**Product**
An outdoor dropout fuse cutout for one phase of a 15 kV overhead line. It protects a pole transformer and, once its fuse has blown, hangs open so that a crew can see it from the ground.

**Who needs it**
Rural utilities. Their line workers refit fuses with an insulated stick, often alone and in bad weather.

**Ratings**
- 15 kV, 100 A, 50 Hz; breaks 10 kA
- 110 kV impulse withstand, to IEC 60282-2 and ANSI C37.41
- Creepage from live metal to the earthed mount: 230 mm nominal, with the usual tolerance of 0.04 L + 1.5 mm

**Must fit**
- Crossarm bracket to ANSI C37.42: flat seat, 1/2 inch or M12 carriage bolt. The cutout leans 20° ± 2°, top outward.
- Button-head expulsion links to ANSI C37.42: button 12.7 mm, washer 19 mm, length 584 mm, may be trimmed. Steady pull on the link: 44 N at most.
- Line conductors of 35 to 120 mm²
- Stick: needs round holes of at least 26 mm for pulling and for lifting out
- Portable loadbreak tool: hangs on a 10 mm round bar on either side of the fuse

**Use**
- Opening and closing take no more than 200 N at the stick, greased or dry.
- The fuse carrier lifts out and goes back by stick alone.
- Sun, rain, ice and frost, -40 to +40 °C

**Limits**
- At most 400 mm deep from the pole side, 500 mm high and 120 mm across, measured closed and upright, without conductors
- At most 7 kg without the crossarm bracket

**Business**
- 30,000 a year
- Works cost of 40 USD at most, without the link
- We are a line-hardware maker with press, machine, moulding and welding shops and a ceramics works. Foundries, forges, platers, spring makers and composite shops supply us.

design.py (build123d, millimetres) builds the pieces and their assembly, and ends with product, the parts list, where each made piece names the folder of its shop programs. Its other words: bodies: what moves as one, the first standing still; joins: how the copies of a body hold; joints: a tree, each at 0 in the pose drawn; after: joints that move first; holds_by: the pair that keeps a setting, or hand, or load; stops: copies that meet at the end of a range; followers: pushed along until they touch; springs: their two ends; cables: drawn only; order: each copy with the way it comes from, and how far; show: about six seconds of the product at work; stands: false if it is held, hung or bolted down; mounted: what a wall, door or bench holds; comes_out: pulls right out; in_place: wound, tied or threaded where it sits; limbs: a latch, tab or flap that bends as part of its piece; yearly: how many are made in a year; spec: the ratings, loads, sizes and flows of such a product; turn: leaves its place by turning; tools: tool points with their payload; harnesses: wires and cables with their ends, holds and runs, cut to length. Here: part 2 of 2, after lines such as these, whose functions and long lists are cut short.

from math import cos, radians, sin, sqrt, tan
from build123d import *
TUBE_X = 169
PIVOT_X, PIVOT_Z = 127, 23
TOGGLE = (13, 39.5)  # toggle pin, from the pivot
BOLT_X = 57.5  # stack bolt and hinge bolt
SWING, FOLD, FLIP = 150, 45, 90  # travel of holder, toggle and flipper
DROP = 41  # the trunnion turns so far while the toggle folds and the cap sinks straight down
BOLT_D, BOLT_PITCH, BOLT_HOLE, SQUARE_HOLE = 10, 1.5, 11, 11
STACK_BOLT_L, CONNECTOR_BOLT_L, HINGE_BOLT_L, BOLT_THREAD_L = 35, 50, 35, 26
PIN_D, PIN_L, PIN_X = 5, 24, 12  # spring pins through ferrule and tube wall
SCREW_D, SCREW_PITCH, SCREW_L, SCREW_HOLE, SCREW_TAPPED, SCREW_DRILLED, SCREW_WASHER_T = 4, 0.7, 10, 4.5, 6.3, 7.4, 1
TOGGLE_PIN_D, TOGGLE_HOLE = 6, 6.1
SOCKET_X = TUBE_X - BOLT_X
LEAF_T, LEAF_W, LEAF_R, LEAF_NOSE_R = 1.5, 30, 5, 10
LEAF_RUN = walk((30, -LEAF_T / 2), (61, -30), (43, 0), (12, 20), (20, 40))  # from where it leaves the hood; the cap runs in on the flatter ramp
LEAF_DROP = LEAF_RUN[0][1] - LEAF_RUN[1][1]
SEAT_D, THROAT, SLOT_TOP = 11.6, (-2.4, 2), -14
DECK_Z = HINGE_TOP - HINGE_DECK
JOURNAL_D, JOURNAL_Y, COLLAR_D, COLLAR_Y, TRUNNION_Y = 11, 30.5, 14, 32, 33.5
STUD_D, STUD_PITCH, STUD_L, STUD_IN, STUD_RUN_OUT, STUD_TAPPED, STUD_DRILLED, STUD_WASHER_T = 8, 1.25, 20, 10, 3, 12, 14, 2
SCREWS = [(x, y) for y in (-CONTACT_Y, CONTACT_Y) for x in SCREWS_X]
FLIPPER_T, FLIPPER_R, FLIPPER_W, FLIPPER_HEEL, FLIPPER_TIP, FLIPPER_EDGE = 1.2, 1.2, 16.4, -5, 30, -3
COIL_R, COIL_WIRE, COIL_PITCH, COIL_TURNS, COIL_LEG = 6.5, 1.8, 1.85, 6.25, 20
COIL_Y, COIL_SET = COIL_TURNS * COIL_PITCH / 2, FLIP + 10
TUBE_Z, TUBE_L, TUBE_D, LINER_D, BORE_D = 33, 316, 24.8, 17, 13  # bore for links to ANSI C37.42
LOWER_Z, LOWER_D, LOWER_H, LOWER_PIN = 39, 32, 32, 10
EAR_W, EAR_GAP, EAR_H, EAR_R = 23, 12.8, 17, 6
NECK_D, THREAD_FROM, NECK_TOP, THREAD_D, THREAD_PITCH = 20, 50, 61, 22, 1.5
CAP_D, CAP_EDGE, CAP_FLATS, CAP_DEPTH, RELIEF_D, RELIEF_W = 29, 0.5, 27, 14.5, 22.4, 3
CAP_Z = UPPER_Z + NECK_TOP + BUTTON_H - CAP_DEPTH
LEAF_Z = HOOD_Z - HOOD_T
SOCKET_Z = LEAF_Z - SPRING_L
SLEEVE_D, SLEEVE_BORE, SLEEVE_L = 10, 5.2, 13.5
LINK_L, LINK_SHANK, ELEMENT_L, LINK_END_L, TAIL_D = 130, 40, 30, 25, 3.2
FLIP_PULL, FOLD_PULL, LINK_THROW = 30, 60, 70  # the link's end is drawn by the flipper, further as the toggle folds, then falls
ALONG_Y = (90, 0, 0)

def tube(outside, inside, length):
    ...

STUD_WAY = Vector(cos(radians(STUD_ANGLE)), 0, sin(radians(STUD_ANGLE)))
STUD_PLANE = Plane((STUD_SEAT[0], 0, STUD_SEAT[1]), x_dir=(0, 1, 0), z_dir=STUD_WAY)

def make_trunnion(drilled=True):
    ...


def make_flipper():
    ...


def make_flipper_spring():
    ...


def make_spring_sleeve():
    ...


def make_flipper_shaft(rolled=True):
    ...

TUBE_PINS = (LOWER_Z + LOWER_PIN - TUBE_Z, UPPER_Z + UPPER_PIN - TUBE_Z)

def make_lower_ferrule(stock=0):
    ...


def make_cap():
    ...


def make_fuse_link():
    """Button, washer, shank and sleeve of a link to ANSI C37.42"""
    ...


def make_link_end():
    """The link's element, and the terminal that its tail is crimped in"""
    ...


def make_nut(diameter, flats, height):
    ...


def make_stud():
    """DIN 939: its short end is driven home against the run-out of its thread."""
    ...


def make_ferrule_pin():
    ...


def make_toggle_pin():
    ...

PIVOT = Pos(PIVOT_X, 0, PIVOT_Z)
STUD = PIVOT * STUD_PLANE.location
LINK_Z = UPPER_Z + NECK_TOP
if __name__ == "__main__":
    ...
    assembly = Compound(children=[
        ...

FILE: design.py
        Pos(TUBE_X, 0, LOWER_Z) * make_lower_ferrule(),  # Lower ferrule-1
        *[Location((TUBE_X + PIN_X, 0, TUBE_Z + z), ALONG_Y) * make_ferrule_pin() for z in TUBE_PINS],  # Ferrule pin
        Pos(TUBE_X, 0, CAP_Z) * Rot(0, 0, 30) * make_cap(),  # Cap-1
        Pos(TUBE_X, 0, LINK_Z) * make_fuse_link(),  # Fuse link-1
        Pos(TUBE_X, 0, LINK_Z - LINK_SHANK) * make_link_end(),  # Link end-1
        PIVOT * make_trunnion(),  # Trunnion-1
        PIVOT * Location((TOGGLE[0], -EAR_W / 2, TOGGLE[1]), ALONG_Y) * make_toggle_pin(),  # Toggle pin-1
        PIVOT * make_flipper(),  # Flipper-1
        PIVOT * Plane((0, 0, 0), x_dir=(0, 0, -1), z_dir=(0, 1, 0)).location * make_flipper_spring(),  # Flipper spring-1
        PIVOT * Location((0, SLEEVE_L / 2, 0), ALONG_Y) * make_spring_sleeve(),  # Spring sleeve-1
        PIVOT * Pos(0, -TRUNNION_Y, 0) * Rot(-90, 0, 0) * make_flipper_shaft(),  # Flipper shaft-1
        STUD * make_stud(),  # Stud-1
        STUD * Pos(0, 0, TAIL_D) * tube(18, 8.4, STUD_WASHER_T),  # Stud washer-1
        STUD * Pos(0, 0, TAIL_D + STUD_WASHER_T) * make_nut(STUD_D, 13, 6.8),  # Stud nut-1
    ])


def made(name, material, finish, **more):
    return {name: {"folder": name.lower().replace(" ", "_"), "material": material, "finish": finish, **more}}


def thread(male, diameter, pitch, start, end):
    return [{"male": male, "d": diameter, "pitch": pitch, "from": start, "to": end}]


def carriage_bolt(length):
    return {"bought": f"carriage bolt M10 x {length}, DIN 603, class 8.8, hot-dip galvanised on a 6az thread, ISO 10684", "material": "zinc steel", "finish": "zinc steel",
            "threads": thread(True, BOLT_D, BOLT_PITCH, (0, 0, -length), (0, 0, BOLT_THREAD_L - length))}


def conical_washer(size):
    """Drawn as tightened, pressed flat."""
    return {"bought": f"conical spring washer {size}, DIN 6796, stainless", "material": SPRING_STEEL, "finish": "stainless steel"}


def at_pivot(x, z, y=0):
    return (PIVOT_X + x, y, PIVOT_Z + z)


def put(way, travel, *copies):
    """One step for each copy, all from the same side."""
    return [{"put": [copy], "from": way, "travel": travel} for copy in copies]


ABOVE, BELOW, FRONT, REAR, NEAR, FAR = (0, 0, 1), (0, 0, -1), (1, 0, 0), (-1, 0, 0), (0, -1, 0), (0, 1, 0)
STEEL, BRONZE, STAINLESS, SPRING_STEEL = "structural steel S355", "bronze CuAl10", "stainless steel 304", "stainless spring steel 301"  # the bent flats are of the cold-forming grade S355MC
LINK = {"bought": "expulsion fuse link 25 A type K, 15 kV, button head, 584 long, ANSI C37.42", "material": "copper", "finish": "tin"}

product = {
    "name": "Porcelain dropout fuse cutout, 15 kV 100 A",
    "yearly": 30000,
    "pieces": {
        **made("Insulator", "porcelain", "#b4c2cc paint"),  # a grey glaze
        **made("Mounting insert", STEEL, "zinc steel"),
        **made("End insert", STEEL, "zinc steel"),
        # Sulphur cement, sealed with paint where it shows
        **made("Centre cement", "cement", "#a09a7c paint"),
        **made("Top cement", "cement", "#a09a7c paint"),
        **made("Bottom cement", "cement", "#a09a7c paint"),
        **made("Hood", "steel DC01", "zinc steel"),
        **made("Contact leaf", "copper CuCr1Zr", "silver"),  # formed soft and sent out to be aged; the backup spring gives the contact force
        **made("Backup spring", STAINLESS, "stainless steel"),  # hard-drawn wire
        **made("Guide rivet", STAINLESS, "stainless steel", set=True),
        **made("Hook strap", STEEL, "zinc steel"),
        **made("Hooks", STEEL, "zinc steel"),
        **made("Upper bracket", STEEL, "zinc steel"),
        **made("Lower bracket", STEEL, "zinc steel"),
        **made("Terminal strip", "copper ETP", "tin"),
        **made("Base jaw", "brass CW617N", "tin"),
        **made("Clamp jaw", "brass CW617N", "tin"),
        **made("Hinge", BRONZE, "brass",  # bare yellow bronze, like both ferrules
               threads=[thread(False, SCREW_D, SCREW_PITCH, (x, y, DECK_Z), (x, y, DECK_Z + SCREW_TAPPED))[0] for x, y in SCREWS]),
        **made("Hinge contact", "beryllium copper", "silver"),  # mill-hardened strip of 700 MPa yield, greased at the cam
        **made("Backup leaf", SPRING_STEEL, "stainless steel"),
        **made("Fuse tube", "insulation winding", "#a9bccb paint"),  # glass and epoxy
        **made("Liner", "insulation winding", "dark grey plastic"),  # bare vulcanised fibre
        **made("Upper ferrule", BRONZE, "brass", threads=thread(True, THREAD_D, THREAD_PITCH, (0, 0, THREAD_FROM), (0, 0, NECK_TOP))),
        **made("Lower ferrule", BRONZE, "brass"),
        **made("Cap", "brass C360", "silver", threads=thread(False, THREAD_D, THREAD_PITCH, (0, 0, 0), (0, 0, CAP_DEPTH - RELIEF_W))),
        **made("Trunnion", BRONZE, "silver", threads=thread(False, STUD_D, STUD_PITCH, STUD_PLANE.origin, STUD_PLANE.offset(-STUD_TAPPED).origin)),
        **made("Flipper", STAINLESS, "stainless steel"),
        **made("Flipper spring", SPRING_STEEL, "stainless steel"),
        **made("Spring sleeve", "brass C260", "brass"),
        **made("Flipper shaft", STAINLESS, "stainless steel", set=True),
        "Fuse link": LINK,
        "Link end": LINK,
        "Stack bolt": carriage_bolt(STACK_BOLT_L),
        "Connector bolt": carriage_bolt(CONNECTOR_BOLT_L),
        "Hinge bolt": {"bought": f"ISO4017 M10x{HINGE_BOLT_L}", "finish": "zinc steel"},
        "Washer": {"bought": "ISO7089 M10", "finish": "zinc steel"},
        "Lock washer": {"bought": "spring lock washer M10, DIN 127 B, 10.2 x 18.1 x 2.2", "material": "zinc steel", "finish": "zinc steel"},
        "Nut": {"bought": "ISO4032 M10", "finish": "zinc steel"},
        "Lock nut": {"bought": "ISO4035 M10", "finish": "zinc steel"},  # behind the hinge's cheeks
        "Contact screw": {"bought": f"ISO4762 M{SCREW_D}x{SCREW_L}", "material": STAINLESS, "finish": "stainless steel"},
        "Contact washer": conical_washer("M4, 4.3 x 9 x 1"),
        "Ferrule pin": {"bought": "slotted spring pin ISO 8752 5 x 24, stainless", "material": SPRING_STEEL, "finish": "stainless steel"},
        "Toggle pin": {"bought": f"RIVET {TOGGLE_PIN_D}x{EAR_W}", "material": STAINLESS, "finish": "stainless steel"},  # its second head is spun, so that the shank stays free in the trunnion
        "Stud": {"bought": f"double-end stud M8 x {STUD_L}, DIN 939, stainless", "material": STAINLESS, "finish": "stainless steel",
                 "threads": thread(True, STUD_D, STUD_PITCH, (0, 0, -STUD_IN), (0, 0, 0)) + thread(True, STUD_D, STUD_PITCH, (0, 0, STUD_RUN_OUT), (0, 0, STUD_L))},
        "Stud washer": conical_washer("M8, 8.4 x 18 x 2"),
        "Stud nut": {"bought": "ISO4032 M8", "material": "brass", "finish": "brass"},
    },
    "bodies": {
        "frame": ["Insulator-1"],
        "trunnion": ["Trunnion-1", "Flipper shaft-1", "Spring sleeve-1", "Flipper spring-1", "Stud-1", "Stud washer-1", "Stud nut-1"],
        "holder": ["Fuse tube-1", "Liner-1", "Upper ferrule-1", "Lower ferrule-1", "Ferrule pin-1", "Ferrule pin-2", "Toggle pin-1", "Cap-1", "Fuse link-1"],
        "flipper": ["Flipper-1"],
        "link end": ["Link end-1"],
    },
    "joins": [
        # The cement sets hard round each insert and in the grooves of its cavity
        *[[cement, other, "glue"] for cement, rod in (("Centre cement-1", "Mounting insert-1"), ("Top cement-1", "End insert-1"), ("Bottom cement-1", "End insert-2")) for other in (rod, "Insulator-1")],
        ["Hooks-1", "Hook strap-1", "weld"],  # MIG, before galvanising
        *[[copy, "Fuse tube-1", "glue"] for copy in ("Liner-1", "Lower ferrule-1", "Upper ferrule-1")],
        ["Ferrule pin-1", "Lower ferrule-1", "press"],
        ["Ferrule pin-2", "Upper ferrule-1", "press"],
        ["Flipper shaft-1", "Trunnion-1", "stake"],
        ["Stud-1", "Trunnion-1", "glue"],  # thread locker
    ],
    "joints": [
        # Hanging open, the holder can also be lifted out of the slots
        {"name": "swing", "type": "hinge", "on": "frame", "moves": "trunnion", "at": at_pivot(0, 0), "axis": FAR, "range": [0, SWING], "holds_by": ["leaf", "Cap-1"]},
        # The flipper's teeth lock the toggle; freed, it folds under the latched cap while the trunnion turns through DROP
        {"name": "toggle", "type": "hinge", "on": "trunnion", "moves": "holder", "at": at_pivot(*TOGGLE), "axis": NEAR, "range": [0, FOLD], "after": {"melt": FOLD_PULL, "flip": FLIP, "swing": DROP}, "holds_by": ["Flipper-1", "Lower ferrule-1"]},
        # The link's tail holds the flipper up against its spring until the element melts
        {"name": "flip", "type": "hinge", "on": "trunnion", "moves": "flipper", "at": at_pivot(0, 0), "axis": FAR, "range": [0, FLIP], "after": {"melt": FLIP_PULL}},
        # Flipper and toggle draw the link's end out of its sleeve; gas and weight take it right out of the tube
        {"name": "melt", "type": "slide", "on": "holder", "moves": "link end", "at": (TUBE_X, 0, LINK_Z - LINK_SHANK), "axis": BELOW, "range": [0, LINK_THROW], "comes_out": True, "holds_by": ["Fuse link-1", "Link end-1"]},
    ],
    "stops": [
        {"joint": "swing", "at": SWING, "between": ["Trunnion-1", "Hinge-1"]},
        *[{"joint": "toggle", "at": angle, "between": ["Lower ferrule-1", "Trunnion-1"]} for angle in (0, FOLD)],
        {"joint": "flip", "at": 0, "between": ["Flipper-1", "Lower ferrule-1"]},
        {"joint": "flip", "at": FLIP, "between": ["Flipper-1", "Trunnion-1"]},
    ],
    # The leaf bends along its length, and the guide rivet hangs in it between shoulder and head, free to rock
    "limbs": [{"name": "leaf", "of": "Contact leaf-1", "box": [(LEAF_RUN[0][0], -LEAF_W, -2 * LEAF_DROP), (2 * SOCKET_X, LEAF_W, 1)],
               "at": (BOLT_X + LEAF_RUN[0][0], 0, LEAF_Z - LEAF_T / 2), "axis": NEAR, "range": [-1.3, 3], "with": ["Guide rivet-1"]}],
    "followers": [{"joint": "leaf", "between": ["leaf", "Cap-1"], "toward": -1}],
    "springs": [
        {"copy": "Backup spring-1", "from": ["frame", (TUBE_X, 0, LEAF_Z)], "to": ["leaf", (TUBE_X, 0, SOCKET_Z)]},
        {"copy": "Flipper spring-1", "from": ["trunnion", at_pivot(-COIL_R, COIL_LEG, COIL_Y)], "to": ["flipper", at_pivot(COIL_LEG, -COIL_R, -COIL_Y)]},
    ],
    # The bare tail is part of the link; it is pulled taut round the flipper and once round the stud, where nut and washer clamp it
    "harnesses": [{"name": "Link tail", "after": "Cap-1",
                   "ends": {"link": {"on": "Link end-1", "by": "lead", "at": (TUBE_X, 0, LINK_Z - LINK_SHANK - ELEMENT_L - LINK_END_L), "out": BELOW},
                            "stud": {"on": "Stud-1", "by": "screw", "at": (STUD * Pos(0, STUD_D / 2, TAIL_D / 2)).position, "out": STUD_PLANE.y_dir}},
                   "runs": [["link", 340, (TUBE_X + 1, 0, TUBE_Z), at_pivot(39, -6), at_pivot(FLIPPER_TIP, -11), at_pivot(FLIPPER_HEEL, -11), "stud"]],
                   "cables": [{"kind": "1x6 bare tinned copper flex, grey", "d": TAIL_D, "from": "link", "to": "stud", "cores": [["LOAD", "1", "1", "grey", 25]]}]}],
    "order": [
        {"put": ["Insulator-1"]},
        *put(REAR, 70, "Mounting insert-1"), {"put": ["Centre cement-1"], "in_place": "poured"},
        *put(ABOVE, 70, "End insert-1"), {"put": ["Top cement-1"], "in_place": "poured"},
        *put(BELOW, 70, "End insert-2"), {"put": ["Bottom cement-1"], "in_place": "poured"},
        {"group": "hooks", "steps": [{"put": ["Hook strap-1"]}, *put(BELOW, 50, "Hooks-1")]},
        {"group": "hood", "steps": [{"put": ["Contact leaf-1"]}, *put(ABOVE, 50, "Backup spring-1", "Hood-1", "Guide rivet-1")]},
        *put(ABOVE, 60, "@hood", "Upper bracket-1", "Stack bolt-1"),
        *put(BELOW, 40, "@hooks", "Lock washer-3", "Nut-3"),
        {"group": "hinge", "steps": [{"put": ["Hinge-1"]}, {"put": ["Terminal strip-1"], "path": [(0, 0, -20), (-20, 0, -30), (0, 0, -20)]},
                                     *put(FRONT, 70, "Hinge contact-1", "Hinge contact-2"), *[{"put": [f"Backup leaf-{k}"], "path": [(-1, 0, -1), (0, y, 0), (0, 0, -70)]} for k, y in ((1, 8), (2, -8))],
                                     *put(BELOW, 70, *(f"Contact {piece}-{k}" for piece in ("washer", "screw") for k in (1, 2, 3, 4)))]},
        *put(BELOW, 50, "@hinge", "Lower bracket-1"),
        *put(ABOVE, 35, "Washer-3", "Lock washer-4", "Hinge bolt-1"), *put(BELOW, 15, "Lock nut-1"),
        *put(FRONT, 55, "Connector bolt-1", "Connector bolt-2"),
        *put(REAR, 50, *(f"{piece}-{k}" for k in (1, 2) for piece in ("Base jaw", "Clamp jaw", "Washer", "Lock washer", "Nut"))),
        {"group": "tube", "steps": [{"put": ["Liner-1"]}, {"put": ["Fuse tube-1"], "in_place": "wound"}, *put(ABOVE, 60, "Upper ferrule-1"), *put(BELOW, 50, "Lower ferrule-1"), *put(NEAR, 40, "Ferrule pin-1", "Ferrule pin-2")]},
        {"group": "flipper", "steps": [{"put": ["Flipper spring-1"]}, *put(NEAR, 20, "Spring sleeve-1"), *put(BELOW, 40, "Flipper-1")]},
        {"group": "fuseholder", "steps": [
            {"put": ["Trunnion-1"]}, *put(STUD_WAY, 30, "Stud-1"), *put(FRONT, 40, "@tube"), *put(NEAR, 50, "Toggle pin-1"),
            *put(BELOW, 50, "@flipper"), *put(FAR, 80, "Flipper shaft-1"),
            {"put": ["Fuse link-1", "Link end-1"], "from": ABOVE, "travel": LINK_L + 10}, *put(ABOVE, 30, "Cap-1"), *put(STUD_WAY, 30, "Stud washer-1", "Stud nut-1")]},
        {"put": ["@fuseholder"], "turn": {"at": at_pivot(0, 0), "axis": FAR, "angle": 130}, "path": [(THROAT[0], 0, THROAT[1]), (0, 0, 14), (4, 0, 16), (8, 0, 12), (80, 0, 0)]},
    ],
    "show": [
        {"move": {"melt": FLIP_PULL, "flip": FLIP}, "seconds": 0.7},
        # The toggle folds, the cap sinks out of its socket, and the holder falls open
        {"move": {"melt": FOLD_PULL, "swing": DROP, "toggle": FOLD}, "seconds": 1.2},
        {"move": {"melt": LINK_THROW, "swing": SWING, "toggle": 0}, "seconds": 1.7},
        # A new link is fitted with the holder lifted out
        {"move": {"melt": 0, "flip": 0}, "seconds": 0.7},
        {"move": {"swing": 0}, "seconds": 1.7},
    ],
    "stands": False,
    "mounted": ["Mounting insert-1"],
    "spec": {"volts": 15000, "amps": 100, "hz": 50, "ka": 10, "bil_kv": 110, "watts_lost": 12, "cooling": "AN", "size": [359, 107, 495], "grams": 6680,
             "mates": [["Stud-1", "stud M8"], ["Mounting insert-1", "crossarm bracket to ANSI C37.42"], ["Upper ferrule-1", "button-head link to ANSI C37.42"],
                       ["Base jaw-1", "line conductor"], ["Base jaw-2", "line conductor"]],
             "swap": {"pull": ABOVE, "grip": "Trunnion-1", "release": "swing", "live": True, "tools": True}},
}
